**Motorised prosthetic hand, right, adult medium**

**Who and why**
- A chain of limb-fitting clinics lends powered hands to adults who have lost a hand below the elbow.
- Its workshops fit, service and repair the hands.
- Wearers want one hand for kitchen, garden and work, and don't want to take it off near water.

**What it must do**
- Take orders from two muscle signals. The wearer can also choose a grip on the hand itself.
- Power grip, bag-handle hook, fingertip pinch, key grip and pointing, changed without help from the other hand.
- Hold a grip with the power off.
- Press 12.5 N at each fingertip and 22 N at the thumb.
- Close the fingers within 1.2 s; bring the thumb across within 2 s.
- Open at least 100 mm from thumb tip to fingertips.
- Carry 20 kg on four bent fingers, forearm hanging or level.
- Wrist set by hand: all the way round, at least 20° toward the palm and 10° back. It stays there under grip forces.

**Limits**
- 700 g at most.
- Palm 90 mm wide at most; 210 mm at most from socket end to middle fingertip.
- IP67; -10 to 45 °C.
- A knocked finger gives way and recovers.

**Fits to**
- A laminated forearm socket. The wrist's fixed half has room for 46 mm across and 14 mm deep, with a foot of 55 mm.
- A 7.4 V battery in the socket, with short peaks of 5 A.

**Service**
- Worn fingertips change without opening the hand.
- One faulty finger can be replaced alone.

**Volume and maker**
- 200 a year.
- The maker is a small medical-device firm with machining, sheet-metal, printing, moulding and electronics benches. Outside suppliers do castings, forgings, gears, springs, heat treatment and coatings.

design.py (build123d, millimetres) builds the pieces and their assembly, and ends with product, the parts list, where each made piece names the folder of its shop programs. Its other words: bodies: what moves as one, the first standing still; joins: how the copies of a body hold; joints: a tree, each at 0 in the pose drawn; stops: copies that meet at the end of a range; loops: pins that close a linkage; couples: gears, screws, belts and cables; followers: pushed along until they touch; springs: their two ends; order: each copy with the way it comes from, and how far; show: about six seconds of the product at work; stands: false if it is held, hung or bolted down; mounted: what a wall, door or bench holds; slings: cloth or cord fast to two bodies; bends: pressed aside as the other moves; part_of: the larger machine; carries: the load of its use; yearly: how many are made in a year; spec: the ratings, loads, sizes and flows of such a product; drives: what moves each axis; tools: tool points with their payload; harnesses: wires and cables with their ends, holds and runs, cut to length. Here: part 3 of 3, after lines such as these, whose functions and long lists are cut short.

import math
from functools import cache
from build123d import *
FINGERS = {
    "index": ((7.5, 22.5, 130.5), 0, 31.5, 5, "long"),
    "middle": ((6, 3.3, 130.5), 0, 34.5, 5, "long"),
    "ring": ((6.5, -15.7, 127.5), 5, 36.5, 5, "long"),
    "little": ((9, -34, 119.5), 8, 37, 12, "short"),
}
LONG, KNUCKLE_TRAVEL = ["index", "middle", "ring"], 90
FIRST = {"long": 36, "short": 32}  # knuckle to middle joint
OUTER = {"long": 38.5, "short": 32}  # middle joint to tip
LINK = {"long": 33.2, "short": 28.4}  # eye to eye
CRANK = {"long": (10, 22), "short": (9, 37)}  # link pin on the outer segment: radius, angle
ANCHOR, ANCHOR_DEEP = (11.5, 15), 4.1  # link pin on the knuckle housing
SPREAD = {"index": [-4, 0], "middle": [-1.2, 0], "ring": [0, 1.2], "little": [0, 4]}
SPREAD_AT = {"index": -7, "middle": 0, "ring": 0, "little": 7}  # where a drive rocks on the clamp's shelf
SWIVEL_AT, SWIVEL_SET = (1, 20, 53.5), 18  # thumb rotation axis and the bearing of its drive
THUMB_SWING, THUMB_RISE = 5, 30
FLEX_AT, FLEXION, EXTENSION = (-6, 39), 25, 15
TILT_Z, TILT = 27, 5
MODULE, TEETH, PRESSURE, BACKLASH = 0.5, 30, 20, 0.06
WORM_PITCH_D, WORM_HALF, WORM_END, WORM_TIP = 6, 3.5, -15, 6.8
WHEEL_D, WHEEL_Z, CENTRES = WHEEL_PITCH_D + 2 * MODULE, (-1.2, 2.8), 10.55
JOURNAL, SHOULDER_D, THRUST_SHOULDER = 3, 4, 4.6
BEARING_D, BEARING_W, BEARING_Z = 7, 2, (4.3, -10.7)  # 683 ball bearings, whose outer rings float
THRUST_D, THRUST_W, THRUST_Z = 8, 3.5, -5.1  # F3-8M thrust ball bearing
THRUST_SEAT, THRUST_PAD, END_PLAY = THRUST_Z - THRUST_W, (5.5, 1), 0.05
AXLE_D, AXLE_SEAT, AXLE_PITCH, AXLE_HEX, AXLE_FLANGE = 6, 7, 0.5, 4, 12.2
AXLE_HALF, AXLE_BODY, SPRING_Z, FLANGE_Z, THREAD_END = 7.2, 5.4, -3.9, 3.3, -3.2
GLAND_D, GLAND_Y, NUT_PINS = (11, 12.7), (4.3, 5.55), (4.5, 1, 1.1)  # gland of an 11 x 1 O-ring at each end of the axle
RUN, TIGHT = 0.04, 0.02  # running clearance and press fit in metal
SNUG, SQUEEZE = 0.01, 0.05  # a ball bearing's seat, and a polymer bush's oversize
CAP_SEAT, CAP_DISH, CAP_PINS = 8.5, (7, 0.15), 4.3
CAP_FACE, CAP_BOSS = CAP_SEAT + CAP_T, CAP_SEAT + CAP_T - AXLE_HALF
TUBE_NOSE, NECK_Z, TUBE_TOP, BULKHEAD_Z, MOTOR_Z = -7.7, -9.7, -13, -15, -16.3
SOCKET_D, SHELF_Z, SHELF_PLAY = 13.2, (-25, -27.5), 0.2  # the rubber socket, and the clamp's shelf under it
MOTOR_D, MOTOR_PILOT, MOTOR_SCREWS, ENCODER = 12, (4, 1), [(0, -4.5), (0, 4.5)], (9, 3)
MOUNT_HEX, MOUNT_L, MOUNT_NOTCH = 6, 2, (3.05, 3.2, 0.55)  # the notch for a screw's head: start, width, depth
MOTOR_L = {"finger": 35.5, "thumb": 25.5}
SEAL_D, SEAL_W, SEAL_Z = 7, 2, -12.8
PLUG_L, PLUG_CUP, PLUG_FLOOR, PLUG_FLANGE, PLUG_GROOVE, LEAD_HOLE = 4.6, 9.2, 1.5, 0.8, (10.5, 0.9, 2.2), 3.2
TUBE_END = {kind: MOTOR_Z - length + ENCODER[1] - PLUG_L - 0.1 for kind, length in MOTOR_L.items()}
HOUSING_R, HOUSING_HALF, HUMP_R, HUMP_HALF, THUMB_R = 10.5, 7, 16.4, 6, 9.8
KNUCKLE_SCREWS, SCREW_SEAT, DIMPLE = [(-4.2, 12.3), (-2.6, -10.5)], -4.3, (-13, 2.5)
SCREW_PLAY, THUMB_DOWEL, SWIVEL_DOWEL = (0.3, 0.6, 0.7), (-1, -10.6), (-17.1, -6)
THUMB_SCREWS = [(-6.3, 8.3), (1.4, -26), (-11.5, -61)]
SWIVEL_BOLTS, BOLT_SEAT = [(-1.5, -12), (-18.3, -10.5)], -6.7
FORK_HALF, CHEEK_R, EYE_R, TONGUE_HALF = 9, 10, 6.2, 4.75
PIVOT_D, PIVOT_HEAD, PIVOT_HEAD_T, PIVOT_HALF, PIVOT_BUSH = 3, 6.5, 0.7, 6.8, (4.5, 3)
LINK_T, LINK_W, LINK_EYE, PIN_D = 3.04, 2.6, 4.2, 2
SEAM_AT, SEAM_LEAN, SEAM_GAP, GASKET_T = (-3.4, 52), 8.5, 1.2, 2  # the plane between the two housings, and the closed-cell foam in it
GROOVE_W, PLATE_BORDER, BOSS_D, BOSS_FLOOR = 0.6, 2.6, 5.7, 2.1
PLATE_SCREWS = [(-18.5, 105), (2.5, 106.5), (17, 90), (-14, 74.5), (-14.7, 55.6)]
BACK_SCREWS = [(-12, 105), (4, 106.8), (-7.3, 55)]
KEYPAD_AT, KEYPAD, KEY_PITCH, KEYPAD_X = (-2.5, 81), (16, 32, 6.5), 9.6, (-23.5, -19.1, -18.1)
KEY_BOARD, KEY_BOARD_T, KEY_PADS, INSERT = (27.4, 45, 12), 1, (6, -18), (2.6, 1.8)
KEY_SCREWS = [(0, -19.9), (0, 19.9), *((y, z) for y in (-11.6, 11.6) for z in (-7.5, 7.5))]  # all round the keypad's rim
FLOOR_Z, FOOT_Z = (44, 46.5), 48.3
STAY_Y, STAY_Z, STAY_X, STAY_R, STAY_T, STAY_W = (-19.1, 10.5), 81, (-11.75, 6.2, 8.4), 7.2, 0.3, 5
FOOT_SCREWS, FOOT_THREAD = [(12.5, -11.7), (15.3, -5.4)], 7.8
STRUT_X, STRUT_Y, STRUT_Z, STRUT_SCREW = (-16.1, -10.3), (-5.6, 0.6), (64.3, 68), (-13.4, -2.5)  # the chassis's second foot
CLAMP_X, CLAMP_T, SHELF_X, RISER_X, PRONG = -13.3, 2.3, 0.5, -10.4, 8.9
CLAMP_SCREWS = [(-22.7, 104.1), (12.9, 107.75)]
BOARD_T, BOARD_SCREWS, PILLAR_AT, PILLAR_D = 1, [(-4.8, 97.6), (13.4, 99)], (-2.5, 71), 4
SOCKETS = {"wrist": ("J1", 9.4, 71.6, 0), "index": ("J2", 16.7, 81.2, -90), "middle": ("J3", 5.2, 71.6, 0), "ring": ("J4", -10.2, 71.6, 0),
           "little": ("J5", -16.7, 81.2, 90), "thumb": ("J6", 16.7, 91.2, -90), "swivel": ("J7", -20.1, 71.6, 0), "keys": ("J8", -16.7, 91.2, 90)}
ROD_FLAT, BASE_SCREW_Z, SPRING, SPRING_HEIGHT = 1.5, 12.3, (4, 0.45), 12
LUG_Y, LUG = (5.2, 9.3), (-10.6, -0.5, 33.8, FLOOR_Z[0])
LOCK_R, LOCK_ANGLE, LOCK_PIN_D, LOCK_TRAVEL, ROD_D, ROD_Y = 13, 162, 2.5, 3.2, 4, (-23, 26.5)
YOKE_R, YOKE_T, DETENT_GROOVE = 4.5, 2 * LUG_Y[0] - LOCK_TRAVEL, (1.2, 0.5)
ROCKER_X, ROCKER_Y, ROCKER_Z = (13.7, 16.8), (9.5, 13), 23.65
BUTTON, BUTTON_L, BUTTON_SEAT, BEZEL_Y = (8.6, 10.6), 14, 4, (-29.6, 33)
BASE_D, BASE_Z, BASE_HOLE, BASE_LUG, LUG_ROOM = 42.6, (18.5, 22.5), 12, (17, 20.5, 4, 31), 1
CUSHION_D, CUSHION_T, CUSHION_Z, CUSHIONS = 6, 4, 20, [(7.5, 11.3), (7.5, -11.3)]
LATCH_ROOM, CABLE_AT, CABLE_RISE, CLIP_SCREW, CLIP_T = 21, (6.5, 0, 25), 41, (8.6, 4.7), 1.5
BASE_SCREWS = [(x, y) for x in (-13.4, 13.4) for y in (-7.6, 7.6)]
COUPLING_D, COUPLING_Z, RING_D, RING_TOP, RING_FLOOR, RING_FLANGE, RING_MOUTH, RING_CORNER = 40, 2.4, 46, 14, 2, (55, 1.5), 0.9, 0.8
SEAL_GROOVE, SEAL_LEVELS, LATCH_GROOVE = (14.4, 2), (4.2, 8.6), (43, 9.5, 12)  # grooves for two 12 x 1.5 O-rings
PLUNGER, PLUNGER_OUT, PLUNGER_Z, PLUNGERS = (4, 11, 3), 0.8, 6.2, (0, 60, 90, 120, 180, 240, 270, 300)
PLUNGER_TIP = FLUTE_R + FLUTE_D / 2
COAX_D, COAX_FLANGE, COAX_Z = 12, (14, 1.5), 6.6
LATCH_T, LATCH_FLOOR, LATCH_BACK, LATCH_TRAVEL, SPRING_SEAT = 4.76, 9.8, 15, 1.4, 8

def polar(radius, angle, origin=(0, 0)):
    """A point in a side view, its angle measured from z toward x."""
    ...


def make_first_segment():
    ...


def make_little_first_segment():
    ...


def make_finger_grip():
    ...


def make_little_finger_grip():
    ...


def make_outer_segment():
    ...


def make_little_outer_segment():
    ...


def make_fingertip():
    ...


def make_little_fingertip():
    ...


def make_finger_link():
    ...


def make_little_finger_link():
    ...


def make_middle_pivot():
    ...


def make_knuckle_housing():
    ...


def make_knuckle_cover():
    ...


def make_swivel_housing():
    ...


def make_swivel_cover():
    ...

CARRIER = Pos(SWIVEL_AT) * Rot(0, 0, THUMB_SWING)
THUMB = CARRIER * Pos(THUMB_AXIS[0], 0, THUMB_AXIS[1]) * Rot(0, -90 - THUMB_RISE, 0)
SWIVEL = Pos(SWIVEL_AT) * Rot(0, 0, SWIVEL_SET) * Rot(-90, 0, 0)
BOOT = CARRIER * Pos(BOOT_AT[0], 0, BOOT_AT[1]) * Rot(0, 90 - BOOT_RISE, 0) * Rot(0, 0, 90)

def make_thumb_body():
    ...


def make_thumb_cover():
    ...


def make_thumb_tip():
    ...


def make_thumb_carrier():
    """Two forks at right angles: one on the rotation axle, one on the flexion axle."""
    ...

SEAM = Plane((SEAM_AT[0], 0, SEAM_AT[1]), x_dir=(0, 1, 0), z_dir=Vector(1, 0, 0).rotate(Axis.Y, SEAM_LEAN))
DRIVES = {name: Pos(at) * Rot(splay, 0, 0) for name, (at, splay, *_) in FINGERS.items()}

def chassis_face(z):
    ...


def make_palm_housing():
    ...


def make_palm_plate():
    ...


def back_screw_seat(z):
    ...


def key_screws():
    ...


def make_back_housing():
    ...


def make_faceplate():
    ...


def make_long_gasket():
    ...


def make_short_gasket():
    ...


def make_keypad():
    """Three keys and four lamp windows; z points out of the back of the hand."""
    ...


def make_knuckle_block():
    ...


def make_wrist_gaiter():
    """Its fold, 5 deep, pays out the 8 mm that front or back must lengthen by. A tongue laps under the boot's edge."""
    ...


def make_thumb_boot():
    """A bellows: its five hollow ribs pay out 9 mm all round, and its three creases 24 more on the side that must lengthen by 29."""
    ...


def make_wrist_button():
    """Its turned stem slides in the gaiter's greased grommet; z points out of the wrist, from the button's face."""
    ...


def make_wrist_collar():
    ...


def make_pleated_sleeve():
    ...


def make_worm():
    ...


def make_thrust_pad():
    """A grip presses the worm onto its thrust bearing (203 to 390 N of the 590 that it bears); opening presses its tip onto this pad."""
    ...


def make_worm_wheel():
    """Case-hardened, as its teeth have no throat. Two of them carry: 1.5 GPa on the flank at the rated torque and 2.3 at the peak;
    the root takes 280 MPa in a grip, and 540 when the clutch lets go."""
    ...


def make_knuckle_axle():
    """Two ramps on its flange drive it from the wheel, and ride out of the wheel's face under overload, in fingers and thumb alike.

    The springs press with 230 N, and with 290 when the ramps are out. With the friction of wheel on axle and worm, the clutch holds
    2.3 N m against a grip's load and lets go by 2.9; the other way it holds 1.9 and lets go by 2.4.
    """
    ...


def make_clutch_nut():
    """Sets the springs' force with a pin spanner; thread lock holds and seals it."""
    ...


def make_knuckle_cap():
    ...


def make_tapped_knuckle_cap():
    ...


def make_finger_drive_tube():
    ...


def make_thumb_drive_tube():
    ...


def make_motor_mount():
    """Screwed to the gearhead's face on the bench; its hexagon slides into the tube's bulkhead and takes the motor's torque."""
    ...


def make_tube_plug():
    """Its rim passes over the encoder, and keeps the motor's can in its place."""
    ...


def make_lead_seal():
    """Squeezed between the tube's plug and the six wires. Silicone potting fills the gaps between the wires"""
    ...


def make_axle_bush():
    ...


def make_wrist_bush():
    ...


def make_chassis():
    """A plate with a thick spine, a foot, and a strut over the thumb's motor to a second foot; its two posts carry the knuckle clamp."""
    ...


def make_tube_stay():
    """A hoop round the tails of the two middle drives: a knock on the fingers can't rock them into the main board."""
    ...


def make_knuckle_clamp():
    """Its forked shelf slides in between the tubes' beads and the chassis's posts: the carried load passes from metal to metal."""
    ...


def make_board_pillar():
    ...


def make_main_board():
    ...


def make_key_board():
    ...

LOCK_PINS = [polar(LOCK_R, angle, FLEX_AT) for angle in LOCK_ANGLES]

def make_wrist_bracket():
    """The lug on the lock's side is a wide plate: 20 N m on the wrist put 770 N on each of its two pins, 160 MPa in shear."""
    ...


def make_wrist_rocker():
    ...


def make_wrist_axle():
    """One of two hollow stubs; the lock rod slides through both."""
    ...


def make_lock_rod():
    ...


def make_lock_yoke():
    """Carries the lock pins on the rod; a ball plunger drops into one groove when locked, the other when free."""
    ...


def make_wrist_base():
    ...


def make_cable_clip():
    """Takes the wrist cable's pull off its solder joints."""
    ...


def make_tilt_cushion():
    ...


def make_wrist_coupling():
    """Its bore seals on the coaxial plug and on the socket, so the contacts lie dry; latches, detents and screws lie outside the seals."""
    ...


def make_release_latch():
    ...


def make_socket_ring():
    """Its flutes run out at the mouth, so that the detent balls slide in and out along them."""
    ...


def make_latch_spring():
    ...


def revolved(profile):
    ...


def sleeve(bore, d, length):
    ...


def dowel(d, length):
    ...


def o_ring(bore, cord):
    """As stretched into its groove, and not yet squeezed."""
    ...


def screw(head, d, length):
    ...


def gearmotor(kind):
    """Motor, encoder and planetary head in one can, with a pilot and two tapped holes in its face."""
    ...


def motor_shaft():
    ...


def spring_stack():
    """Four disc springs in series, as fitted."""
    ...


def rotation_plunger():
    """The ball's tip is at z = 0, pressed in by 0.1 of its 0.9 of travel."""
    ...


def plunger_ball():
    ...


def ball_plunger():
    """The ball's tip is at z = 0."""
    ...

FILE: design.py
def insert():
    return sleeve(1.6, INSERT[0], -INSERT[1])


def coax_steps(grow=0.0):
    return [(d + grow, z + grow) for d, z in ((8, 8), (6.4, 8), (6.4, 10), (4.8, 10), (4.8, 12), (3, 12), (3, 15), (0, 15))]


def coax_socket():
    top, (flange, thick) = BASE_Z[0], COAX_FLANGE
    return revolved([(0, top), (flange, top), (flange, top - thick), (COAX_D, top - thick), (COAX_D, COAX_Z + 0.8), (COAX_D - 0.8, COAX_Z),
                     (8 + RUN, COAX_Z), *coax_steps(RUN)])


def coax_plug():
    top = COAX_Z - 0.3
    return revolved([(0, 0), (COAX_D, 0), (COAX_D, top - 0.8), (COAX_D - 0.8, top), (8, top), *coax_steps()])


# ================================================================ places
def middle_angle(knuckle, size):
    """The four-bar: how far the middle joint is bent at a knuckle angle."""
    x, z = polar(ANCHOR[0], ANCHOR[1] - knuckle, (0, -FIRST[size]))
    span, (crank, offset) = math.hypot(x, z), CRANK[size]
    return math.degrees(math.atan2(x, z) % math.tau - math.acos((span ** 2 + crank ** 2 - LINK[size] ** 2) / (2 * span * crank))) - offset


def spot(frame, x=0.0, y=0.0, z=0.0):
    return [round(v, 4) for v in (frame * Pos(x, y, z)).position]


def way(frame, x=0.0, y=0.0, z=0.0):
    return [round(v, 6) for v in (frame * Pos(x, y, z)).position - frame.position]


def across(frame, point, y, side=1):
    """A place at (x, z) of a frame, with its own z along +y or -y."""
    return frame * Pos(point[0], y, point[1]) * Rot(-90 * side, 0, 0)


def through(x, point, side=1):
    """A place at (y, z) of the hand, with its own z along +x or -x."""
    return Pos(x, *point) * Rot(0, 90 * side, 0)


def on_back(x, point=(0, 0)):
    return Plane((x, *point), x_dir=(0, -1, 0), z_dir=(-1, 0, 0)).location


SIZE = {name: f[4] for name, f in FINGERS.items()}
FIRSTS = {name: DRIVES[name] * Rot(0, f[2], 0) for name, f in FINGERS.items()}
OUTERS = {name: FIRSTS[name] * Pos(0, 0, FIRST[f[4]]) * Rot(0, middle_angle(f[2], f[4]), 0) for name, f in FINGERS.items()}
HAND, CENTRE = Location(), (0, 0)
# The six worm drives: frame, and the wheel's angle in it.
GEARS = [(DRIVES[name], f[2]) for name, f in FINGERS.items()] + [(THUMB, 0), (SWIVEL, SWIVEL_SET - THUMB_SWING)]
MOTORS = [frame * Pos(-CENTRES, 0, 0) for frame, _ in GEARS]
WORMS = [motor * Rot(0, 0, -TEETH * angle) for motor, (_, angle) in zip(MOTORS, GEARS)]
WHEELS = [frame * Rot(0, angle, 0) for frame, angle in GEARS]
AXLES = [across(wheel, CENTRE, 0, -1) for wheel in WHEELS]  # the clutch lies on the side toward which a closing worm pushes
DETENT_PLACES = [Rot(0, 0, angle) * through(PLUNGER_TIP, (0, PLUNGER_Z)) for angle in PLUNGERS]


def link_ends(name):
    return across(DRIVES[name], polar(*ANCHOR), 0).position, across(OUTERS[name], polar(*CRANK[SIZE[name]]), 0).position


def link_place(name):
    start, end = link_ends(name)
    return Plane(start, x_dir=end - start, z_dir=way(DRIVES[name], y=-1)).location * Pos(0, 0, -LINK_T / 2)


def copies(part, places):
    return [place * part for place in places]


if __name__ == "__main__":
    bearing_places = [Pos(0, 0, z) for z in BEARING_Z]
    housing_screws = [(f, p) for f in DRIVES.values() for p in KNUCKLE_SCREWS] + [(THUMB, p) for p in THUMB_SCREWS] + [(SWIVEL, THUMB_SCREWS[0])]
    tails = [m * Pos(0, 0, TUBE_END["finger" if k < 4 else "thumb"]) for k, m in enumerate(MOTORS)]
    sides = [Rot(0, 0, 0), Rot(0, 0, 180)]
    assembly = Compound(children=[
        HAND * make_socket_ring(),  # Socket ring-1
        HAND * make_pleated_sleeve(),  # Pleated sleeve-1
        HAND * coax_plug(),  # Coaxial plug-1
        *copies(rotation_plunger(), DETENT_PLACES),  # Rotation plunger
        *copies(plunger_ball(), DETENT_PLACES),  # Rotation plunger ball
        through(FLEX_AT[0] - YOKE_R + 0.27, (0, FLEX_AT[1])) * ball_plunger(),  # Ball plunger-1
        HAND * make_wrist_coupling(),  # Wrist coupling-1
        HAND * coax_socket(),  # Coaxial socket-1
        *copies(o_ring(COAX_D - 0.3, 1.5), [Pos(0, 0, z) for z in SEAL_LEVELS]),  # Wrist seal ring
        *copies(make_release_latch(), [s * Plane.YZ.offset(-LATCH_T / 2).location for s in sides]),  # Release latch
        *copies(make_latch_spring(), [across(s, (0, SPRING_HEIGHT), SPRING_SEAT) for s in sides]),  # Latch spring
        *copies(screw("cap", 2.5, 10), [Pos(*p, BASE_SCREW_Z) * Rot(180, 0, 0) for p in BASE_SCREWS]),  # Coupling screw
        HAND * make_wrist_collar(),  # Wrist collar-1
        HAND * make_wrist_base(),  # Wrist base-1
        HAND * make_cable_clip(),  # Cable clip-1
        Pos(*CLIP_SCREW, BASE_Z[1] + CLIP_T) * screw("cap", 2, 5),  # Clip screw-1
        *copies(make_tilt_cushion(), [Pos(*p, CUSHION_Z) for p in CUSHIONS]),  # Tilt cushion
        *copies(dowel(3, 6), [through(side * BASE_LUG[1], (0, TILT_Z), -side) for side in (1, -1)]),  # Tilt pin
        HAND * make_wrist_rocker(),  # Wrist rocker-1
        *copies(make_wrist_axle(), [across(HAND, FLEX_AT, side * ROCKER_Y[1], -side) for side in (-1, 1)]),  # Wrist axle
        *copies(make_wrist_bush(), [across(HAND, FLEX_AT, side * LUG_Y[1], -side) for side in (-1, 1)]),  # Wrist bush
        HAND * make_wrist_bracket(),  # Wrist bracket-1
        across(HAND, FLEX_AT, ROD_Y[0]) * make_lock_rod(),  # Lock rod-1
        across(HAND, FLEX_AT, YOKE_T - LUG_Y[0], -1) * make_lock_yoke(),  # Lock yoke-1
        *copies(dowel(LOCK_PIN_D, 14), [across(HAND, p, 0.3 - ROCKER_Y[0] - LOCK_TRAVEL) for p in LOCK_PINS]),  # Lock pin
        through(FLEX_AT[0] + ROD_FLAT + 3, (-LOCK_TRAVEL / 2, FLEX_AT[1])) * screw("set", 2, 3),  # Yoke screw-1
        across(HAND, FLEX_AT, ROD_Y[0] + BUTTON_SEAT - BUTTON_L, -1) * make_wrist_button(),  # Wrist button-1
        across(HAND, FLEX_AT, ROD_Y[1] - BUTTON_SEAT + BUTTON_L) * make_wrist_button(),  # Wrist button-2
        HAND * make_wrist_gaiter(),  # Wrist gaiter-1
        HAND * make_chassis(),  # Chassis-1
        *copies(screw("countersunk", 3, 10), [Pos(*p, FLOOR_Z[0]) * Rot(180, 0, 0) for p in FOOT_SCREWS]),  # Chassis screw
        Pos(*STRUT_SCREW, STRUT_Z[0]) * screw("cap", 3, 10),  # Strut screw-1
        HAND * make_knuckle_block(),  # Knuckle block-1
        Pos(0, 0, STAY_Z) * make_tube_stay(),  # Tube stay-1
        *copies(screw("cap", 2, 3), [across(HAND, (STAY_X[1], STAY_Z), y + s * STAY_T, s) for y, s in zip(STAY_Y, (-1, 1))]),  # Stay screw
        HAND * make_knuckle_clamp(),  # Knuckle clamp-1
        *copies(screw("countersunk", 2, 6), [through(CLAMP_X - CLAMP_T, p, -1) for p in CLAMP_SCREWS]),  # Clamp screw
        on_back(CLAMP_X + BOARD_T) * make_main_board(),  # Main board-1
        through(CLAMP_X + BOARD_T, PILLAR_AT) * make_board_pillar(),  # Board pillar-1
        through(CLAMP_X, PILLAR_AT, -1) * screw("cap", 2, 20),  # Pillar screw-1
        *copies(screw("cap", 2, 3), [through(CLAMP_X + BOARD_T, p) for p in BOARD_SCREWS]),  # Board screw
        HAND * make_palm_housing(),  # Palm housing-1
        HAND * make_palm_plate(),  # Palm plate-1
        *copies(screw("cap", 2, 5), [through(chassis_face(p[1]) + BOSS_FLOOR, p) for p in PLATE_SCREWS]),  # Palm screw
        HAND * make_back_housing(),  # Back housing-1
        *copies(screw("cap", 2, 4), [through(back_screw_seat(p[1]), p, -1) for p in BACK_SCREWS]),  # Back screw
        SEAM.offset(-GASKET_T / 2).location * make_long_gasket(),  # Long gasket-1
        SEAM.offset(-GASKET_T / 2).location * make_short_gasket(),  # Short gasket-1
        HAND * make_faceplate(),  # Faceplate-1
        on_back(KEYPAD_X[2], KEYPAD_AT) * make_keypad(),  # Keypad-1
        on_back(KEYPAD_X[2] + KEY_BOARD_T, KEYPAD_AT) * make_key_board(),  # Key board-1
        *copies(insert(), [through(KEYPAD_X[2], p) for p in key_screws()]),  # Key board insert
        *copies(screw("thin", 1.6, 2.5), [through(KEYPAD_X[2] + KEY_BOARD_T, p) for p in key_screws()]),  # Key board screw
        *copies(make_finger_drive_tube(), MOTORS[:4]),  # Finger drive tube
        *copies(make_thumb_drive_tube(), MOTORS[4:]),  # Thumb drive tube
        *copies(make_motor_mount(), MOTORS),  # Motor mount
        *copies(screw("thin", 1.6, 2.5), [m * Pos(*p, BULKHEAD_Z - MOUNT_NOTCH[2]) for m in MOTORS for p in MOTOR_SCREWS]),  # Motor screw
        *copies(gearmotor("finger"), MOTORS[:4]),  # Finger motor
        *copies(gearmotor("thumb"), MOTORS[4:]),  # Thumb motor
        *copies(motor_shaft(), WORMS[:4]),  # Finger motor shaft
        *copies(motor_shaft(), WORMS[4:]),  # Thumb motor shaft
        *copies(make_tube_plug(), tails),  # Tube plug
        *copies(make_lead_seal(), tails),  # Lead seal
        *copies(o_ring(10.3, 1), [t * Pos(0, 0, sum(PLUG_GROOVE[1:]) / 2) for t in tails]),  # Plug seal
        *copies(sleeve(JOURNAL, SEAL_D + 0.15, SEAL_W), [m * Pos(0, 0, SEAL_Z) for m in MOTORS]),  # Shaft seal
        *copies(make_worm(), WORMS),  # Worm
        *copies(sleeve(JOURNAL, 4.6, BEARING_W), [w * p for w in WORMS for p in bearing_places]),  # Bearing inner ring
        *copies(sleeve(4.66, BEARING_D, BEARING_W), [m * p for m in MOTORS for p in bearing_places]),  # Bearing outer ring
        *copies(sleeve(JOURNAL, THRUST_D - 0.2, -1), [w * Pos(0, 0, THRUST_Z) for w in WORMS]),  # Thrust bearing shaft ring
        *copies(sleeve(JOURNAL + 0.2, THRUST_D, THRUST_W - 1), [m * Pos(0, 0, THRUST_SEAT) for m in MOTORS]),  # Thrust bearing seat ring
        *copies(make_thrust_pad(), [m * Pos(0, 0, WORM_TIP + END_PLAY) for m in MOTORS]),  # Thrust pad
        *copies(make_worm_wheel(), AXLES),  # Worm wheel
        *copies(make_knuckle_axle(), AXLES),  # Knuckle axle
        *copies(make_clutch_nut(), AXLES),  # Clutch nut
        *copies(spring_stack(), [a * Pos(0, 0, SPRING_Z) for a in AXLES]),  # Clutch springs
        *copies(o_ring(GLAND_D[0] - 0.15, 1), [across(f, CENTRE, s * (GLAND_Y[0] + 0.55)) for f, _ in GEARS for s in (-1, 1)]),  # Axle seal
        *copies(make_axle_bush(), [across(f, CENTRE, s * HOUSING_HALF, -s) for f, _ in GEARS for s in (-1, 1)]),  # Axle bush
        *copies(make_knuckle_cap(), [across(w, CENTRE, -CAP_FACE, -1) for w in WHEELS]),  # Knuckle cap
        *copies(make_tapped_knuckle_cap(), [across(w, CENTRE, CAP_FACE) for w in WHEELS]),  # Tapped knuckle cap
        *copies(screw("countersunk", 2, 16), [across(w, CENTRE, CAP_DISH[1] - CAP_FACE, -1) for w in WHEELS]),  # Cap screw
        *copies(make_knuckle_housing(), DRIVES.values()),  # Knuckle housing
        *copies(make_knuckle_cover(), DRIVES.values()),  # Knuckle cover
        *copies(screw("tapping", 1.6, 9.5), [across(f, p, SCREW_SEAT, -1) for f, p in housing_screws]),  # Housing screw
        *copies(make_first_segment(), [FIRSTS[n] for n in LONG]),  # First finger segment
        FIRSTS["little"] * make_little_first_segment(),  # Little first finger segment-1
        *copies(make_finger_grip(), [FIRSTS[n] for n in LONG]),  # Finger grip
        FIRSTS["little"] * make_little_finger_grip(),  # Little finger grip-1
        *copies(make_outer_segment(), [OUTERS[n] for n in LONG]),  # Outer finger segment
        OUTERS["little"] * make_little_outer_segment(),  # Little outer finger segment-1
        *copies(make_fingertip(), [OUTERS[n] for n in LONG]),  # Fingertip
        OUTERS["little"] * make_little_fingertip(),  # Little fingertip-1
        *copies(make_finger_link(), [link_place(n) for n in LONG]),  # Finger link
        link_place("little") * make_little_finger_link(),  # Little finger link-1
        *copies(dowel(PIN_D, 8), [across(f, polar(*ANCHOR), -4) for f in DRIVES.values()]),  # Link pin
        *copies(dowel(PIN_D, 8), [across(THUMB, THUMB_DOWEL, -4), across(SWIVEL, SWIVEL_DOWEL, -4)]),  # Housing dowel
        *copies(sleeve(1.5, PIN_D + SQUEEZE, 8), [across(OUTERS[n], polar(*CRANK[SIZE[n]]), -4) for n in FINGERS]),  # Spring pin
        *copies(make_middle_pivot(), [across(f, CENTRE, -PIVOT_HALF, -1) for f in OUTERS.values()]),  # Middle pivot
        *copies(screw("wafer", 2, 4), [across(f, CENTRE, PIVOT_HALF) for f in OUTERS.values()]),  # Pivot screw
        *copies(sleeve(PIVOT_D, PIVOT_BUSH[0] + SQUEEZE, PIVOT_BUSH[1]), [across(f, CENTRE, s * TONGUE_HALF, -s) for f in OUTERS.values() for s in (-1, 1)]),  # Pivot bush
        SWIVEL * make_swivel_housing(),  # Swivel housing-1
        SWIVEL * make_swivel_cover(),  # Swivel cover-1
        *copies(screw("cap", 2, 16), [across(SWIVEL, p, BOLT_SEAT, -1) for p in SWIVEL_BOLTS]),  # Swivel screw
        CARRIER * make_thumb_carrier(),  # Thumb carrier-1
        THUMB * make_thumb_body(),  # Thumb body-1
        THUMB * make_thumb_cover(),  # Thumb cover-1
        THUMB * make_thumb_tip(),  # Thumb tip-1
        HAND * make_thumb_boot(),  # Thumb boot-1
    ])


# ================================================================ the product
NYLON, SHELL, SOFT, BLACK = "#43464d plastic", "#6d7079 plastic", "#55575c rubber", "#1a1a1d rubber"
ALLOY, STAINLESS, HARD, ANODISED = "aluminium 7075-T6", "stainless steel 303", "stainless steel 420", "black anodised aluminium"
GEAR_STEEL = "case-hardening steel 16MnCr5"
CLUTCH_THREAD = {"d": AXLE_SEAT, "pitch": AXLE_PITCH, "from": [0, 0, -AXLE_BODY]}
MADE = {
    "Socket ring": ("socket_ring", HARD, "stainless steel"),
    "Pleated sleeve": ("pleated_sleeve", "rubber CR", "#26252a rubber"),
    "Wrist coupling": ("wrist_coupling", ALLOY, ANODISED),
    "Release latch": ("release_latch", "stainless steel 304", "stainless steel"),
    "Latch spring": ("latch_spring", "stainless steel 304", "stainless steel"),
    "Wrist collar": ("wrist_collar", "PA12", "#4b4f57 plastic"),
    "Wrist base": ("wrist_base", ALLOY, ANODISED),
    "Cable clip": ("cable_clip", "PA12", NYLON),
    "Wrist bush": ("wrist_bush", "phosphor bronze", "bronze"),
    "Tilt cushion": ("tilt_cushion", "rubber EPDM", "black rubber"),
    "Wrist rocker": ("wrist_rocker", ALLOY, ANODISED),
    "Wrist axle": ("wrist_axle", STAINLESS, "stainless steel"),
    "Wrist bracket": ("wrist_bracket", ALLOY, "anodised aluminium"),
    "Lock rod": ("lock_rod", STAINLESS, "stainless steel"),
    "Lock yoke": ("lock_yoke", STAINLESS, "stainless steel"),
    "Wrist button": ("wrist_button", "PA12", "#77787c plastic"),
    "Wrist gaiter": ("wrist_gaiter", "rubber CR", "#232428 rubber"),
    "Chassis": ("chassis", ALLOY, "anodised aluminium"),
    "Knuckle block": ("knuckle_block", "rubber EPDM", "#50545d rubber"),
    "Knuckle clamp": ("knuckle_clamp", ALLOY, "anodised aluminium"),
    "Tube stay": ("tube_stay", "stainless spring steel 301", "stainless steel"),
    "Main board": ("main_board", "FR4", "green"),
    "Board pillar": ("board_pillar", "acetal (POM)", "white plastic"),
    "Palm housing": ("palm_housing", "PA12", "#4b4f57 plastic"),
    "Palm plate": ("palm_plate", "PA12", SHELL),
    "Back housing": ("back_housing", "PA12", "#4b4f57 plastic"),
    "Long gasket": ("long_gasket", "foam", "black rubber"),
    "Short gasket": ("short_gasket", "foam", "black rubber"),
    "Faceplate": ("faceplate", "PA12", "#57585d plastic"),
    "Keypad": ("keypad", "silicone", "#7c828b rubber"),
    "Key board": ("key_board", "FR4", "green"),
    "Finger drive tube": ("finger_drive_tube", "aluminium 6061-T6", "anodised aluminium"),
    "Thumb drive tube": ("thumb_drive_tube", "aluminium 6061-T6", "anodised aluminium"),
    "Tube plug": ("tube_plug", "aluminium 6061-T6", "anodised aluminium"),
    "Lead seal": ("lead_seal", "silicone", "black rubber"),
    "Axle bush": ("axle_bush", "acetal (POM)", "white plastic"),
    "Worm": ("worm", HARD, "stainless steel"),

    "Thrust pad": ("thrust_pad", "phosphor bronze", "bronze"),
    "Worm wheel": ("worm_wheel", GEAR_STEEL, "blackened steel"),
    "Knuckle axle": ("knuckle_axle", HARD, "stainless steel", [{**CLUTCH_THREAD, "male": True, "to": [0, 0, THREAD_END]}]),
    "Clutch nut": ("clutch_nut", STAINLESS, "stainless steel", [{**CLUTCH_THREAD, "male": False, "to": [0, 0, SPRING_Z]}]),
    "Motor mount": ("motor_mount", ALLOY, "anodised aluminium"),
    "Knuckle cap": ("knuckle_cap", HARD, "stainless steel"),
    "Tapped knuckle cap": ("tapped_knuckle_cap", HARD, "stainless steel"),
    "Knuckle housing": ("knuckle_housing", "PA12", "#5b5e66 plastic"),
    "Knuckle cover": ("knuckle_cover", "PA12", "#5b5e66 plastic"),
    "First finger segment": ("first_segment", "PA12", NYLON),
    "Little first finger segment": ("little_first_segment", "PA12", NYLON),
    "Finger grip": ("finger_grip", "rubber EPDM", "#5e616a rubber"),
    "Little finger grip": ("little_finger_grip", "rubber EPDM", "#5e616a rubber"),
    "Outer finger segment": ("outer_segment", "PA12", NYLON),
    "Little outer finger segment": ("little_outer_segment", "PA12", NYLON),
    "Fingertip": ("fingertip", "silicone", SOFT),
    "Little fingertip": ("little_fingertip", "silicone", SOFT),
    "Finger link": ("finger_link", HARD, "stainless steel"),
    "Little finger link": ("little_finger_link", HARD, "stainless steel"),
    "Middle pivot": ("middle_pivot", STAINLESS, "stainless steel"),
    "Swivel housing": ("swivel_housing", "PA12", NYLON),
    "Swivel cover": ("swivel_cover", "PA12", NYLON),
    "Thumb carrier": ("thumb_carrier", ALLOY, "anodised aluminium"),
    "Thumb body": ("thumb_body", "PA12", "#4d4f54 plastic"),
    "Thumb cover": ("thumb_cover", "PA12", "#4d4f54 plastic"),
    "Thumb tip": ("thumb_tip", "silicone", SOFT),
    "Thumb boot": ("thumb_boot", "rubber CR", BLACK),
}


def male(d, pitch, start, end):
    return [{"male": True, "d": d, "pitch": pitch, "from": [0, 0, start], "to": [0, 0, end]}]


def unit(name, material, finish, grams, **more):
    return {"bought": name, "material": material, "finish": finish, "grams": grams, **more}


# 12,700 rpm / 26 / 30 gives 98 degrees a second. At 1 A, 5.45 mN m x 780 x 0.8 (gearhead) x 0.45 (worm, seals) gives 1.53 N m: 15 N at the tip.
FINGER_MOTOR = "coreless DC motor 12 mm, 7.4 V 2 W, with 26:1 gearhead and magnetic encoder"
# 12,700 rpm / 50 / 30 gives 50 degrees a second. At 0.67 A, 3.6 mN m x 1,500 x 0.73 x 0.45 gives 1.75 N m: 25 N at the pad.
THUMB_MOTOR = "short coreless DC motor 12 mm, 7.4 V 1.5 W, with 50:1 gearhead and magnetic encoder"
FACE_HOLES = [{"male": False, "d": 1.6, "pitch": 0.35, "from": [*p, MOTOR_Z], "to": [*p, MOTOR_Z - 2.5]} for p in MOTOR_SCREWS]
DETENT = "smooth spring ball plunger 4x11, stainless, heavy spring, 12 to 22 N"
THRUST_BEARING = "stainless thrust ball bearing F3-8M 3x8x3.5"
STEEL = ("stainless steel 304", "stainless steel")
SPRING_STEEL = ("stainless spring steel 301", "stainless steel")
POLYMER = ("acetal (POM)", "#d8cf9a plastic")
BOUGHT = {
    "Coaxial plug": unit("4-pole coaxial wrist plug, slip ring connector, 7.4 V 5 A", "brass C360", "gold", 3),
    "Coaxial socket": unit("4-pole coaxial wrist socket, slip ring connector, 7.4 V 5 A", "PBT-GF30", "black plastic", 3),
    "Ball plunger": unit("spring ball plunger M3x7, stainless", *STEEL, 0.3, threads=male(3, 0.5, -7.5, -0.5)),
    "Rotation plunger": unit(DETENT, *STEEL, 0.6),
    "Rotation plunger ball": unit(DETENT, HARD, "stainless steel", 0.11),
    "Wrist seal ring": {"bought": "ORING 12x1.5"},
    "Plug seal": {"bought": "ORING 10x1"},
    "Shaft seal": unit("rotary lip seal 3x7x2, NBR", "rubber NBR", "black rubber", 0.1),
    "Finger motor": unit(FINGER_MOTOR, *STEEL, 20, threads=FACE_HOLES),
    "Finger motor shaft": unit(FINGER_MOTOR, *STEEL, 0.3),
    "Thumb motor": unit(THUMB_MOTOR, *STEEL, 15, threads=FACE_HOLES),
    "Thumb motor shaft": unit(THUMB_MOTOR, *STEEL, 0.3),
    "Bearing inner ring": unit("stainless ball bearing S683 3x7x2", *STEEL, 0.1),
    "Bearing outer ring": unit("stainless ball bearing S683 3x7x2", *STEEL, 0.2),
    "Thrust bearing shaft ring": unit(THRUST_BEARING, HARD, "stainless steel", 0.3),
    "Thrust bearing seat ring": unit(THRUST_BEARING, HARD, "stainless steel", 0.6),
    "Clutch springs": unit("stack of four disc springs DIN 2093 B14, 14x7.2x0.5, free 3.6, fitted 2.7", *SPRING_STEEL, 1.8),
    "Axle seal": {"bought": "ORING 11x1"},
    "Pivot bush": unit("polymer plain bearing 3x4.5x3", *POLYMER, 0.04),
    "Pivot screw": unit("wafer head socket screw M2x4, head 6.5, A4, thread lock", *STEEL, 0.3, threads=male(2, 0.4, 0, -4)),
    **{name: unit("thin head precision screw M1.6x2.5, head 2.8, A2, thread lock", *STEEL, 0.06, threads=male(1.6, 0.35, 0, -2.5))
       for name in ("Key board screw", "Motor screw")},
    "Key board insert": {"bought": "INSERT M1.6x1.8"},
    "Spring pin": unit("coiled spring pin ISO 8750 2x8, martensitic stainless", HARD, "stainless steel", 0.1),
    **{name: unit(f"hardened stainless dowel pin ISO 8734 {size}, C1", HARD, "stainless steel", grams) for name, size, grams in (
        ("Tilt pin", "3x6", 0.33), ("Lock pin", "2.5x14", 0.53), ("Link pin", "2x8", 0.2), ("Housing dowel", "2x8", 0.2))},
    **{name: {"bought": f"{size} thread lock", "material": "stainless steel 316", "finish": "stainless steel"} for name, size in {
        "Coupling screw": "ISO4762 M2.5x10", "Yoke screw": "ISO4026 M2x3", "Clip screw": "ISO4762 M2x5", "Stay screw": "ISO4762 M2x3",
        "Chassis screw": "ISO10642 M3x10", "Clamp screw": "ISO10642 M2x6", "Pillar screw": "ISO4762 M2x20", "Board screw": "ISO4762 M2x3",
        "Cap screw": "ISO10642 M2x16", "Swivel screw": "ISO4762 M2x16", "Strut screw": "ISO4762 M3x10"}.items()},
    # The cover screws are self-sealing; the O-ring in the groove under each head is not drawn
    "Back screw": {"bought": "ISO4762 M2x4 self-sealing, thread lock", "material": "stainless steel 316", "finish": "stainless steel"},
    "Palm screw": {"bought": "ISO4762 M2x5 self-sealing, thread lock", "material": "stainless steel 316", "finish": "blackened steel"},
    "Housing screw": {"bought": "TAPPING 1.6x9.5", "material": "stainless steel 316", "finish": "blackened steel"},
}
CAPS = ("Knuckle cap", "Tapped knuckle cap")


def numbered(piece, *numbers):
    return [f"{piece}-{n}" for n in numbers]


def pair(piece, n):
    return numbered(piece, 2 * n - 1, 2 * n)


def of_finger(piece, n):
    return f"{piece}-{n}" if n < 4 else f"Little {piece.lower()}-1"


def of_drive(piece, n):
    return f"Finger {piece}-{n}" if n < 5 else f"Thumb {piece}-{n - 4}"


def halves_of(n):
    """Housing, cover and screws of drive n."""
    thumb = {5: ("Thumb body-1", "Thumb cover-1", numbered("Housing screw", 9, 10, 11)), 6: ("Swivel housing-1", "Swivel cover-1", ["Housing screw-12"])}
    return thumb.get(n, (f"Knuckle housing-{n}", f"Knuckle cover-{n}", pair("Housing screw", n)))


def dowel_of(n):
    return f"Link pin-{n}" if n < 5 else f"Housing dowel-{n - 4}"


def fixed_of(n):
    housing, cover, screws = halves_of(n)
    return [housing, cover, *screws, of_drive("drive tube", n), of_drive("motor", n), f"Tube plug-{n}", f"Plug seal-{n}", f"Lead seal-{n}",
            f"Motor mount-{n}", *pair("Motor screw", n), f"Shaft seal-{n}", *pair("Bearing outer ring", n), f"Thrust bearing seat ring-{n}",
            f"Thrust pad-{n}", *pair("Axle bush", n), *pair("Axle seal", n), dowel_of(n)]


def output_of(n):
    return [f"{piece}-{n}" for piece in ("Worm wheel", "Knuckle axle", "Clutch springs", "Clutch nut", *CAPS, "Cap screw")]


def put(names, source=None, travel=30, **more):
    step = {"put": [names] if isinstance(names, str) else names, **more}
    return {**step, "from": list(source), "travel": travel} if source else step


def hinge(name, on, moves, at, axis, span=None, **more):
    return {"name": name, "type": "hinge", "on": on, "moves": moves, "at": list(at), "axis": list(axis), **({"range": span} if span else {}), **more}


def drive_steps(n):
    frame, (housing, cover, screws) = GEARS[n - 1][0], halves_of(n)
    up, down, near, far = way(frame, z=1), way(frame, z=-1), way(frame, y=-1), way(frame, y=1)
    upper, lower = map(list, zip(pair("Bearing inner ring", n), pair("Bearing outer ring", n)))
    return [
        put(of_drive("drive tube", n)), put(f"Shaft seal-{n}", up, 8),
        {"group": f"motor {n}", "steps": [
            put([of_drive("motor", n), of_drive("motor shaft", n)]), put(f"Motor mount-{n}", up, 8), put(pair("Motor screw", n), up, 8)]},
        put(f"@motor {n}", down, 50),
        {"group": f"plug {n}", "steps": [put(f"Tube plug-{n}"), put(f"Plug seal-{n}", up, 8), put(f"Lead seal-{n}", down, 8)]},
        put(f"@plug {n}", down, 10),
        {"group": f"worm {n}", "steps": [
            put(f"Worm-{n}"), put(upper, up, 12), put([f"Thrust bearing {ring} ring-{n}" for ring in ("shaft", "seat")], down, 14), put(lower, down, 12)]},
        put(f"@worm {n}", up, 12),
        {"group": f"axle {n}", "steps": [
            put(f"Knuckle axle-{n}"), *(put(f"{piece}-{n}", far, 15) for piece in ("Worm wheel", "Clutch springs", "Clutch nut")),
            *(put(copy, side, 5) for piece in ("Axle seal", "Axle bush") for copy, side in zip(pair(piece, n), (near, far)))]},
        put(f"@axle {n}", way(frame, x=1), 15), put(housing, far, 15), put(f"Thrust pad-{n}", near, 15), put(dowel_of(n), near, 15),
        *([put(of_finger("Finger link", n), near, 15)] if n < 5 else []),
        put(cover, near, 15), put(screws, near, 15)]


def cap_steps(n):
    near, far = (way(GEARS[n - 1][0], y=side) for side in (-1, 1))
    return [put(f"Knuckle cap-{n}", near, 10), put(f"Tapped knuckle cap-{n}", far, 10), put(f"Cap screw-{n}", near, 20)]


def finger_steps(n, name):
    near, far, (start, end) = way(DRIVES[name], y=-1), way(DRIVES[name], y=1), link_ends(name)
    return [
        *drive_steps(n),
        {"group": f"first segment {n}", "steps": [put(of_finger("First finger segment", n)), put(of_finger("Finger grip", n), way(FIRSTS[name], x=1), 25)]},
        put(f"@first segment {n}", (end - start).normalized(), 60), *cap_steps(n),
        {"group": f"outer segment {n}", "steps": [
            put(of_finger("Outer finger segment", n)), put(f"Pivot bush-{2 * n - 1}", near, 8), put(f"Pivot bush-{2 * n}", far, 8)]},
        put(f"@outer segment {n}", way(FIRSTS[name], z=1), 25), put(f"Middle pivot-{n}", near, 20), put(f"Pivot screw-{n}", far, 10),
        put(f"Spring pin-{n}", near, 15), put(of_finger("Fingertip", n), way(OUTERS[name], z=1), 40)]


def finger_into_block(n, name):
    return [{"group": f"{name} finger", "steps": finger_steps(n, name)}, put(f"@{name} finger", way(DRIVES[name], z=1), 120)]


UP, DOWN, PALMWARD, BACKWARD, THUMBWARD, OUTWARD = (0, 0, 1), (0, 0, -1), (1, 0, 0), (-1, 0, 0), (0, 1, 0), (0, -1, 0)
FLEX_POINT = (FLEX_AT[0], 0, FLEX_AT[1])
DETENTS, BALLS = (numbered(piece, *range(1, len(PLUNGERS) + 1)) for piece in ("Rotation plunger", "Rotation plunger ball"))
KEY_INSERTS, KEY_FIXINGS = (numbered(f"Key board {piece}", *range(1, len(KEY_SCREWS) + 1)) for piece in ("insert", "screw"))
bodies = {
    "socket": ["Socket ring-1", "Pleated sleeve-1", "Coaxial plug-1"],
    "wrist": ["Wrist coupling-1", "Coaxial socket-1", *pair("Wrist seal ring", 1), *DETENTS, "Wrist collar-1", "Wrist base-1", *pair("Latch spring", 1),
              *numbered("Coupling screw", 1, 2, 3, 4), *pair("Tilt cushion", 1), *pair("Tilt pin", 1), "Cable clip-1", "Clip screw-1"],
    "latch 1": ["Release latch-1"],
    "latch 2": ["Release latch-2"],
    "rocker": ["Wrist rocker-1", "Ball plunger-1", *pair("Wrist axle", 1)],
    "palm": ["Wrist bracket-1", *pair("Wrist bush", 1), "Chassis-1", *pair("Chassis screw", 1), "Strut screw-1", "Knuckle block-1", "Knuckle clamp-1",
             "Tube stay-1", *pair("Stay screw", 1), *pair("Clamp screw", 1), "Main board-1", "Board pillar-1", "Pillar screw-1", *pair("Board screw", 1),
             "Palm housing-1", "Palm plate-1", *numbered("Palm screw", 1, 2, 3, 4, 5), "Back housing-1", *numbered("Back screw", 1, 2, 3),
             "Long gasket-1", "Short gasket-1", "Faceplate-1", "Keypad-1", "Key board-1", *KEY_FIXINGS, *KEY_INSERTS,
             *fixed_of(6), *pair("Swivel screw", 1), "Wrist gaiter-1", "Thumb boot-1"],
    "lock": ["Lock rod-1", "Lock yoke-1", *pair("Lock pin", 1), "Yoke screw-1", *pair("Wrist button", 1)],
    "carrier": ["Thumb carrier-1", *output_of(5), *output_of(6)],
    "thumb": [*fixed_of(5), "Thumb tip-1"],
}
joins = [
    ["Pleated sleeve-1", "Socket ring-1", "glue"], ["Coaxial plug-1", "Socket ring-1", "press"], ["Coaxial socket-1", "Wrist base-1", "glue"],
    ["Faceplate-1", "Back housing-1", "snap"], ["Palm plate-1", "Palm housing-1", "glue"],
    ["Thumb tip-1", "Thumb body-1", "snap"],  # stretched over both halves of the thumb until its rib drops into their notch
    *([soft, housing, "glue"] for soft in ("Wrist gaiter-1", "Thumb boot-1", "Knuckle block-1") for housing in ("Palm housing-1", "Back housing-1")),
    *(["Thumb boot-1", copy, "glue"] for copy in ("Wrist gaiter-1", "Thumb body-1", "Thumb cover-1")),
    ["Wrist gaiter-1", "Wrist collar-1", "glue"], ["Wrist collar-1", "Wrist base-1", "glue"], ["Wrist coupling-1", "Wrist base-1", "glue"],
    ["Long gasket-1", "Palm housing-1", "glue"], ["Short gasket-1", "Palm housing-1", "glue"],  # cut from self-adhesive sheet
    *([f"{piece}-{n}", other, how] for n in (1, 2) for piece, other, how in (
        ("Tilt pin", "Wrist base-1", "press"), ("Tilt cushion", "Wrist base-1", "glue"), ("Wrist axle", "Wrist rocker-1", "press"),
        ("Wrist bush", "Wrist bracket-1", "press"), ("Lock pin", "Lock yoke-1", "press"), ("Wrist button", "Lock rod-1", "glue"))),
    *([copy, "Wrist coupling-1", "press"] for copy in DETENTS),
    *([copy, "Back housing-1", "press"] for copy in KEY_INSERTS)]  # knurled, and melted in with a hot tip
joints = [
    hinge("wrist rotation", "socket", "wrist", (0, 0, RING_TOP), UP, holds_by=["Rotation plunger ball-1", "Socket ring-1"]),
    *({"name": f"release {n}", "type": "slide", "on": "wrist", "moves": f"latch {n}", "at": [0, side * LATCH_BACK, SPRING_HEIGHT],
       "axis": [0, -side, 0], "range": [0, LATCH_TRAVEL]} for n, side in ((1, 1), (2, -1))),
    hinge("wrist tilt", "wrist", "rocker", (0, 0, TILT_Z), PALMWARD, [-TILT, TILT], holds_by=["Tilt cushion-1", "Wrist rocker-1"]),
    hinge("wrist flexion", "rocker", "palm", FLEX_POINT, THUMBWARD, [-EXTENSION, FLEXION], after={"wrist lock": LOCK_TRAVEL},
          holds_by=["Lock pin-1", "Wrist rocker-1"]),
    {"name": "wrist lock", "type": "slide", "on": "palm", "moves": "lock", "at": FLEX_POINT, "axis": THUMBWARD, "range": [0, LOCK_TRAVEL],
     "holds_by": ["Ball plunger-1", "Lock yoke-1"]},
    hinge("thumb rotation", "palm", "carrier", SWIVEL_AT, UP, [-15, 70]),
    hinge("thumb flexion", "carrier", "thumb", spot(THUMB), way(THUMB, y=-1), [-15, 45])]
loops, couples, drives, followers = [], [], [], []

for n, (ball, place) in enumerate(zip(BALLS, DETENT_PLACES), 1):
    bodies[f"detent {n}"] = [ball]
    joints.append({"name": f"detent {n}", "type": "slide", "on": "wrist", "moves": f"detent {n}", "at": spot(place), "axis": way(place, z=1),
                   "range": [-PLUNGER_OUT, 0.1]})
    followers.append({"joint": f"detent {n}", "between": [ball, "Socket ring-1"], "toward": 1})

for n, (name, (_, _, drawn, opened, _)) in enumerate(FINGERS.items(), 1):
    axis, (anchor, crank) = way(DRIVES[name], y=1), link_ends(name)
    outer = of_finger("Outer finger segment", n)
    room = {"middle": {"after": {"index spread": SPREAD["index"][0]}}, "ring": {"after": {"little spread": SPREAD["little"][1]}}}
    bodies[f"{name} drive"] = fixed_of(n)
    bodies[f"{name} first"] = [of_finger("First finger segment", n), of_finger("Finger grip", n), *output_of(n), f"Middle pivot-{n}", f"Pivot screw-{n}"]
    bodies[f"{name} outer"] = [outer, of_finger("Fingertip", n), f"Spring pin-{n}", *pair("Pivot bush", n)]
    bodies[f"{name} link"] = [of_finger("Finger link", n)]
    joints += [
        hinge(f"{name} spread", "palm", f"{name} drive", spot(MOTORS[n - 1], 0, SPREAD_AT[name], SHELF_Z[1]), PALMWARD, SPREAD[name],
              flexes="Knuckle block-1", **room.get(name, {})),
        hinge(f"{name} knuckle", f"{name} drive", f"{name} first", spot(DRIVES[name]), axis, [opened - drawn, opened + KNUCKLE_TRAVEL - drawn]),
        hinge(f"{name} middle joint", f"{name} first", f"{name} outer", spot(OUTERS[name]), axis),
        hinge(f"{name} link", f"{name} drive", f"{name} link", anchor, axis)]
    loops.append({"between": [f"{name} link", f"{name} outer"], "at": list(crank), "axis": axis})
    joins += [[of_finger("Finger grip", n), of_finger("First finger segment", n), "glue"],
              [of_finger("Fingertip", n), outer, "snap"],  # stretched on until its rib drops into the core's notch
              [f"Spring pin-{n}", outer, "press"], *([f"{cap}-{n}", of_finger("First finger segment", n), "press"] for cap in CAPS),
              *([bush, outer, "press"] for bush in pair("Pivot bush", n))]

DRIVEN = [(f"{name} knuckle", f"{name} drive") for name in FINGERS] + [("thumb flexion", "thumb"), ("thumb rotation", "palm")]
for n, (joint, case) in enumerate(DRIVEN, 1):
    worm, tube, (housing, cover, _) = f"{joint} worm", of_drive("drive tube", n), halves_of(n)
    rings = [*pair("Bearing inner ring", n), f"Thrust bearing shaft ring-{n}"]
    bodies[worm] = [f"Worm-{n}", of_drive("motor shaft", n), *rings]
    joints.append(hinge(worm, case, worm, spot(MOTORS[n - 1]), way(MOTORS[n - 1], z=1)))
    couples.append({"follows": worm, "drive": joint, "ratio": TEETH if n == 6 else -TEETH, "between": [f"Worm-{n}", f"Worm wheel-{n}"]})
    rating = {"rated": 0.44, "peak": 1.53, "speed": 98} if n < 5 else {"rated": 0.77, "peak": 1.75, "speed": 50}
    drives.append({"joint": joint, "by": [of_drive("motor", n), of_drive("motor shaft", n)], **rating})
    joins += [[f"Shaft seal-{n}", tube, "press"], [f"Axle bush-{2 * n - 1}", cover, "press"], [f"Axle bush-{2 * n}", housing, "press"],
              [dowel_of(n), housing, "press"], [f"Lead seal-{n}", f"Tube plug-{n}", "press"], *([ring, f"Worm-{n}", "press"] for ring in rings)]
    # Sealant closes the gear case and beds the tube's neck; a retaining compound that hand tools can part holds the plug and the caps.
    joins += [[cover, housing, "glue"], [tube, housing, "glue"], [tube, cover, "glue"], [f"Tube plug-{n}", tube, "glue"],
              *([f"{cap}-{n}", seat, "glue"] for cap in CAPS for seat in (f"Knuckle axle-{n}", *(["Thumb carrier-1"] if n > 4 else [])))]

order = [
    put("Wrist bracket-1"), put("Wrist bush-1", OUTWARD), put("Wrist bush-2", THUMBWARD),
    {"group": "thumb", "steps": [
        *drive_steps(6), put("Thumb carrier-1", way(CARRIER, x=1)), *cap_steps(6),
        {"group": "thumb digit", "steps": drive_steps(5)}, put("@thumb digit", way(CARRIER, x=1)), *cap_steps(5)]},
    put("@thumb", UP), put(pair("Swivel screw", 1), UP), put("Chassis-1", UP), *(put(copy, DOWN) for copy in pair("Chassis screw", 1)),
    put("Strut screw-1", UP), put("Lock yoke-1", DOWN),
    {"group": "gimbal", "steps": [put("Wrist base-1"), put("Coaxial socket-1", DOWN), put(pair("Tilt cushion", 1), UP), put("Cable clip-1", UP),
                                  put("Clip screw-1", UP), put("Wrist rocker-1", UP), put("Tilt pin-1", PALMWARD), put("Tilt pin-2", BACKWARD)]},
    put("@gimbal", DOWN), put("Wrist axle-1", OUTWARD), put("Wrist axle-2", THUMBWARD), put("Lock rod-1", OUTWARD, 60),
    put(pair("Lock pin", 1), OUTWARD), put("Yoke screw-1", PALMWARD), put("Ball plunger-1", BACKWARD),
    {"group": "fingers", "steps": [put("Knuckle block-1"), *(step for n, name in enumerate(FINGERS, 1) for step in finger_into_block(n, name))]},
    put("@fingers", BACKWARD, 60), put("Tube stay-1", BACKWARD), put("Stay screw-1", path=[[0, -3.4, 0], [30, 0, 0]]),
    put("Stay screw-2", THUMBWARD), put("Board pillar-1", BACKWARD),
    {"group": "controller", "steps": [put("Knuckle clamp-1"), put("Main board-1", PALMWARD), put(pair("Board screw", 1), PALMWARD)]},
    put("@controller", BACKWARD), put([*pair("Clamp screw", 1), "Pillar screw-1"], BACKWARD),
    put("Palm housing-1", path=[[15, 0, 0], [0, -100, 0]]), put("Palm plate-1", path=[[14, 0, 0], [0, -100, 0]]),
    put(numbered("Palm screw", 1, 2, 3, 4, 5), PALMWARD, 15), put(["Long gasket-1", "Short gasket-1"], BACKWARD, 40),
    {"group": "back", "steps": [put("Back housing-1"), put(KEY_INSERTS, PALMWARD), put("Keypad-1", PALMWARD),
                                put("Key board-1", PALMWARD), put(KEY_FIXINGS, PALMWARD)]},
    put("@back", BACKWARD, 40), put(numbered("Back screw", 1, 2, 3), BACKWARD), put("Faceplate-1", BACKWARD, 40),
    put("Thumb boot-1", way(BOOT, z=1), 110), put("Thumb tip-1", way(THUMB, z=-1), 35),
    put("Wrist gaiter-1", DOWN, 40), put("Wrist collar-1", DOWN),
    {"group": "coupling", "steps": [put("Wrist coupling-1"), put("Wrist seal ring-2", DOWN), put("Wrist seal ring-1", DOWN),
                                    *(put(names, way(place, z=1)) for *names, place in zip(DETENTS, BALLS, DETENT_PLACES)),
                                    put(pair("Latch spring", 1), UP), put(pair("Release latch", 1), UP)]},
    put("@coupling", DOWN), put(numbered("Coupling screw", 1, 2, 3, 4), DOWN), put("Wrist button-1", OUTWARD), put("Wrist button-2", THUMBWARD),
    {"group": "socket", "steps": [put("Socket ring-1"), put("Coaxial plug-1", UP), put("Pleated sleeve-1", UP)]},
    put("@socket", DOWN, aside={"Release latch-1": [0, -LATCH_TRAVEL, 0], "Release latch-2": [0, LATCH_TRAVEL, 0]})]

WRIST_NETS = ["EMG_OPEN", "EMG_CLOSE", *["GND"] * 6, *["VBAT"] * 6]
KEY_NETS = ["+3V3", "GND", "SDA", "SCL", "KEY_INT"]


def motor_nets(name):
    return [f"{name.upper()}_M1", f"{name.upper()}_M2", "+3V3", "GND", f"{name.upper()}_A", f"{name.upper()}_B"]


def socket(name):
    return {"board": "Main board-1", "ref": SOCKETS[name][0], "keyed": "each lead reaches only its own socket"}


def ring_of_pins(frame, z, radius, count):
    return {"at": spot(frame, z=z), "pins": {str(k + 1): spot(frame, *polar(radius, 360 * k / count), z) for k in range(count)}}


def motor_lead(name, n, run, **holds):
    """Six wires from motor and encoder, held by the seal in the tube's plug."""
    frame, kind = MOTORS[n - 1], "finger" if n < 5 else "thumb"
    cores = zip(motor_nets(name), ("30 red", "30 black", "32 orange", "32 brown", "32 yellow", "32 white"), (0.3, 0.3, 0.01, 0.01, 0, 0))
    motor = {"on": of_drive("motor", n), "by": "lead", "out": way(frame, z=-1), **ring_of_pins(frame, MOTOR_Z - MOTOR_L[kind], 0.7, 6)}
    seal = {"by": f"Lead seal-{n}", "at": spot(frame, z=TUBE_END[kind] - 0.3), "along": way(frame, z=-1)}
    plug = {**socket(name), "fitted_in_place": True, "after": "@controller"}
    return {"name": f"{name.title()} motor lead", "after": halves_of(n)[0], "ends": {"motor": motor, "board": plug}, "holds": {"seal": seal, **holds},
            "runs": [["motor", 2, "seal", *run, "board"]],
            "wires": [[net, f"motor.{k}", f"board.{k}", f"AWG{wire} PTFE flex", amps] for k, (net, wire, amps) in enumerate(cores, 1)]}


def in_thumb(s, t, y=0.0):
    return spot(THUMB, t - CENTRES, y, -s)


# VBAT, 7.4 V: from the socket's battery and power button through the coaxial plug and the wrist cable to J1; 1.8 A with all six
#   motors at their rating; 4.8 A for half a second in a power grip, and 5.4 if all six stall. Each pole has six 1 A contacts
#   and six AWG30 wires, and the fuse is 5 A. The power button in the socket is the stop; the worms hold a grip without current or brakes.
# +3V3, 0.1 A: regulator U5, for the controller, the six encoders and the key board (J8, keypad lead).
# Motors, 0.3 A rated, limited to 1 A (fingers) or 0.67 A, each with its encoder on one lead: bridge U2 for index (J2) and thumb (J6),
#   U3 for middle (J3) and ring (J4), U4 for little (J5) and swivel (J7). Two electrode signals come up the wrist cable.
WRIST_CORES = [("AWG32 blue", 0), ("AWG32 green", 0), *[("AWG30 black", 0.3)] * 6, *[("AWG30 red", 0.3)] * 6]
harnesses = [
    motor_lead("index", 1, [30, [-3, 23, 72.5], [-5, 27.5, 71], [-9.5, 29, 75], [-13, 27.5, 80]]),
    motor_lead("middle", 2, [25, [-4.5, 3.3, 72], [-6, 3, 65], [-10.5, 3.5, 62.5]]),
    motor_lead("ring", 3, [28, [-4, -10.6, 68], [-6, -10.4, 63], [-11.5, -10.2, 61]]),
    motor_lead("little", 4, [37, [-3, -26, 62.5], [-8, -26.5, 62], [-11, -27.5, 69], [-13.5, -27.3, 78]]),
    motor_lead("thumb", 5, [78, in_thumb(46, 0.5), in_thumb(49.3, 4), in_thumb(45, 8.4), in_thumb(26, 8.5), in_thumb(15, 8.7, 4),
                            in_thumb(9.5, 9, 10), spot(CARRIER, 20, 11, 11.5), spot(CARRIER, 11, 9.5, 11), "tie", 57, [-5, 20, 65],
                            [-9.5, 26.5, 67.5], [-10.5, 30.3, 80], [-12.5, 29, 89]],
               tie={"tie": "Thumb carrier-1", "at": spot(CARRIER, 6.5, 6, FORK_HALF + 1), "along": way(CARRIER, -0.7, -0.7),
                     "after": "@thumb digit"}),
    motor_lead("swivel", 6, [33, [4, -27, 53.8], [-1, -29, 55], [-8, -25, 56], [-13.5, -21, 60]]),
    {"name": "Wrist cable", "after": "Clip screw-1",
     "ends": {"coax": {"on": "Coaxial socket-1", "by": "solder", "out": UP, **ring_of_pins(HAND, BASE_Z[0], 2.2, len(WRIST_NETS))},
              "board": {**socket("wrist"), "fitted_in_place": True, "after": "@controller"}},
     "holds": {"clip": {"by": "Cable clip-1", "at": CABLE_AT, "along": way(Rot(0, -CABLE_RISE, 0), x=1)}},
     "runs": [["coax", 10, "clip", 65, [11.3, 1, 31], [11.3, 1.5, 37], [8, 1.5, 45], [8, 2, 54], [6, 4.5, 62.5], [0, 7, 64.5], [-7, 8.5, 62.5], "board"]],
     "wires": [[net, f"coax.{k}", f"board.{k}", f"{wire} PTFE flex", amps] for k, (net, (wire, amps)) in enumerate(zip(WRIST_NETS, WRIST_CORES), 1)]},
    {"name": "Keypad lead", "after": "@controller",
     "ends": {"keys": {"board": "Key board-1", "ref": "J1", "out": OUTWARD}, "board": socket("keys")},
     "runs": [["keys", 58, [-17, -18, 64], [-14, -26, 67], [-11.3, -30.5, 78], [-12, -31, 88], [-14.5, -27, 91.5], "board"]],
     "wires": [[net, f"keys.{k}", f"board.{k}", f"AWG32 {colour} PTFE flex", 0.02]
               for k, (net, colour) in enumerate(zip(KEY_NETS, ("orange", "brown", "blue", "yellow", "white")), 1)]}]


def grip(seconds, fingers, swing, bend, lock=0, flexion=0, rotation=0):
    move = {f"{name} {joint}": value for name, angle in zip(FINGERS, fingers) for joint, value in (("knuckle", angle), ("spread", 0))}
    wrist = {"wrist lock": lock, "wrist flexion": flexion, "wrist tilt": 0, "wrist rotation": rotation}
    return {"move": {**move, **wrist, "thumb rotation": swing, "thumb flexion": bend}, "seconds": seconds}


product = {
    "name": "Myoelectric prosthetic robot hand, right, waterproof",
    "yearly": 200,
    "pieces": {**{name: dict(zip(("folder", "material", "finish", "threads"), row)) for name, row in MADE.items()}, **BOUGHT},
    "bodies": bodies,
    "joins": joins,
    "joints": joints,
    "loops": loops,
    "couples": couples,
    "followers": followers,
    "drives": drives,
    "stops": [
        *({"joint": "wrist flexion", "at": at, "between": ["Wrist bracket-1", "Wrist rocker-1"]} for at in (-EXTENSION, FLEXION)),
        *({"joint": "wrist tilt", "at": at, "between": ["Wrist rocker-1", "Wrist base-1"]} for at in (-TILT, TILT)),
        *({"joint": "wrist lock", "at": at, "between": ["Lock yoke-1", "Wrist bracket-1"]} for at in (0, LOCK_TRAVEL)),
        *({"joint": f"release {n}", "at": at, "between": [f"Release latch-{n}", "Wrist base-1"]} for n in (1, 2) for at in (0, LATCH_TRAVEL))],
    "springs": [{"copy": f"Latch spring-{n}", "from": ["wrist", [0, side * SPRING_SEAT, SPRING_HEIGHT]],
                 "to": [f"latch {n}", [0, side * LATCH_BACK, SPRING_HEIGHT]]} for n, side in ((1, 1), (2, -1))],
    "slings": [["Wrist gaiter-1", "palm", "wrist"], ["Thumb boot-1", "palm", "thumb"]],
    "bends": [*([soft, "Wrist rocker-1"] for soft in (*pair("Tilt cushion", 1), "Wrist gaiter-1")),
              ["Wrist gaiter-1", "Thumb carrier-1"],
              *(["Thumb boot-1", copy] for copy in ("Thumb carrier-1", "Knuckle cap-5", "Tapped knuckle cap-5", "Cap screw-5", "Wrist collar-1"))],
    # The peak forces of a finger, 12.5 N, and of the thumb, 22 N: the motors give them briefly, and the worms then hold them.
    "tools": [{"on": "Fingertip-1", "at": spot(OUTERS["index"], 3, 0, 0.8 * OUTER["long"]), "payload_kg": 1.28},
              {"on": "Thumb tip-1", "at": spot(THUMB, 5 - CENTRES, 0, -70), "payload_kg": 2.25}],
    "carries": [{"on": [of_finger("First finger segment", n) for n in (1, 2, 3, 4)], "newtons": 196, "way": UP}],
    "harnesses": harnesses,
    "order": order,
    "show": [
        grip(0.8, (-24, -27, -29, -20), 60, 5),
        grip(1.0, (58, 56, 54, 60), 60, 30),
        grip(1.0, (-12, -15, -17, -12), 0, -5),
        grip(0.8, (20, 17, 50, 55), -5, 22),
        grip(0.4, (20, 17, 50, 55), -5, 22, LOCK_TRAVEL),
        grip(1.0, (20, 17, 50, 55), -5, 22, LOCK_TRAVEL, FLEXION, -45),
        grip(1.0, (0, 0, 0, 0), 0, 0, LOCK_TRAVEL),
        grip(0.3, (0, 0, 0, 0), 0, 0)],
    "spec": {"grams": 620, "volts": 7.4, "watts": 13, "ip": 67, "celsius": [-10, 45]},
    "stands": False,
    "mounted": ["Socket ring-1"],
    "part_of": "prosthetic forearm socket",
}
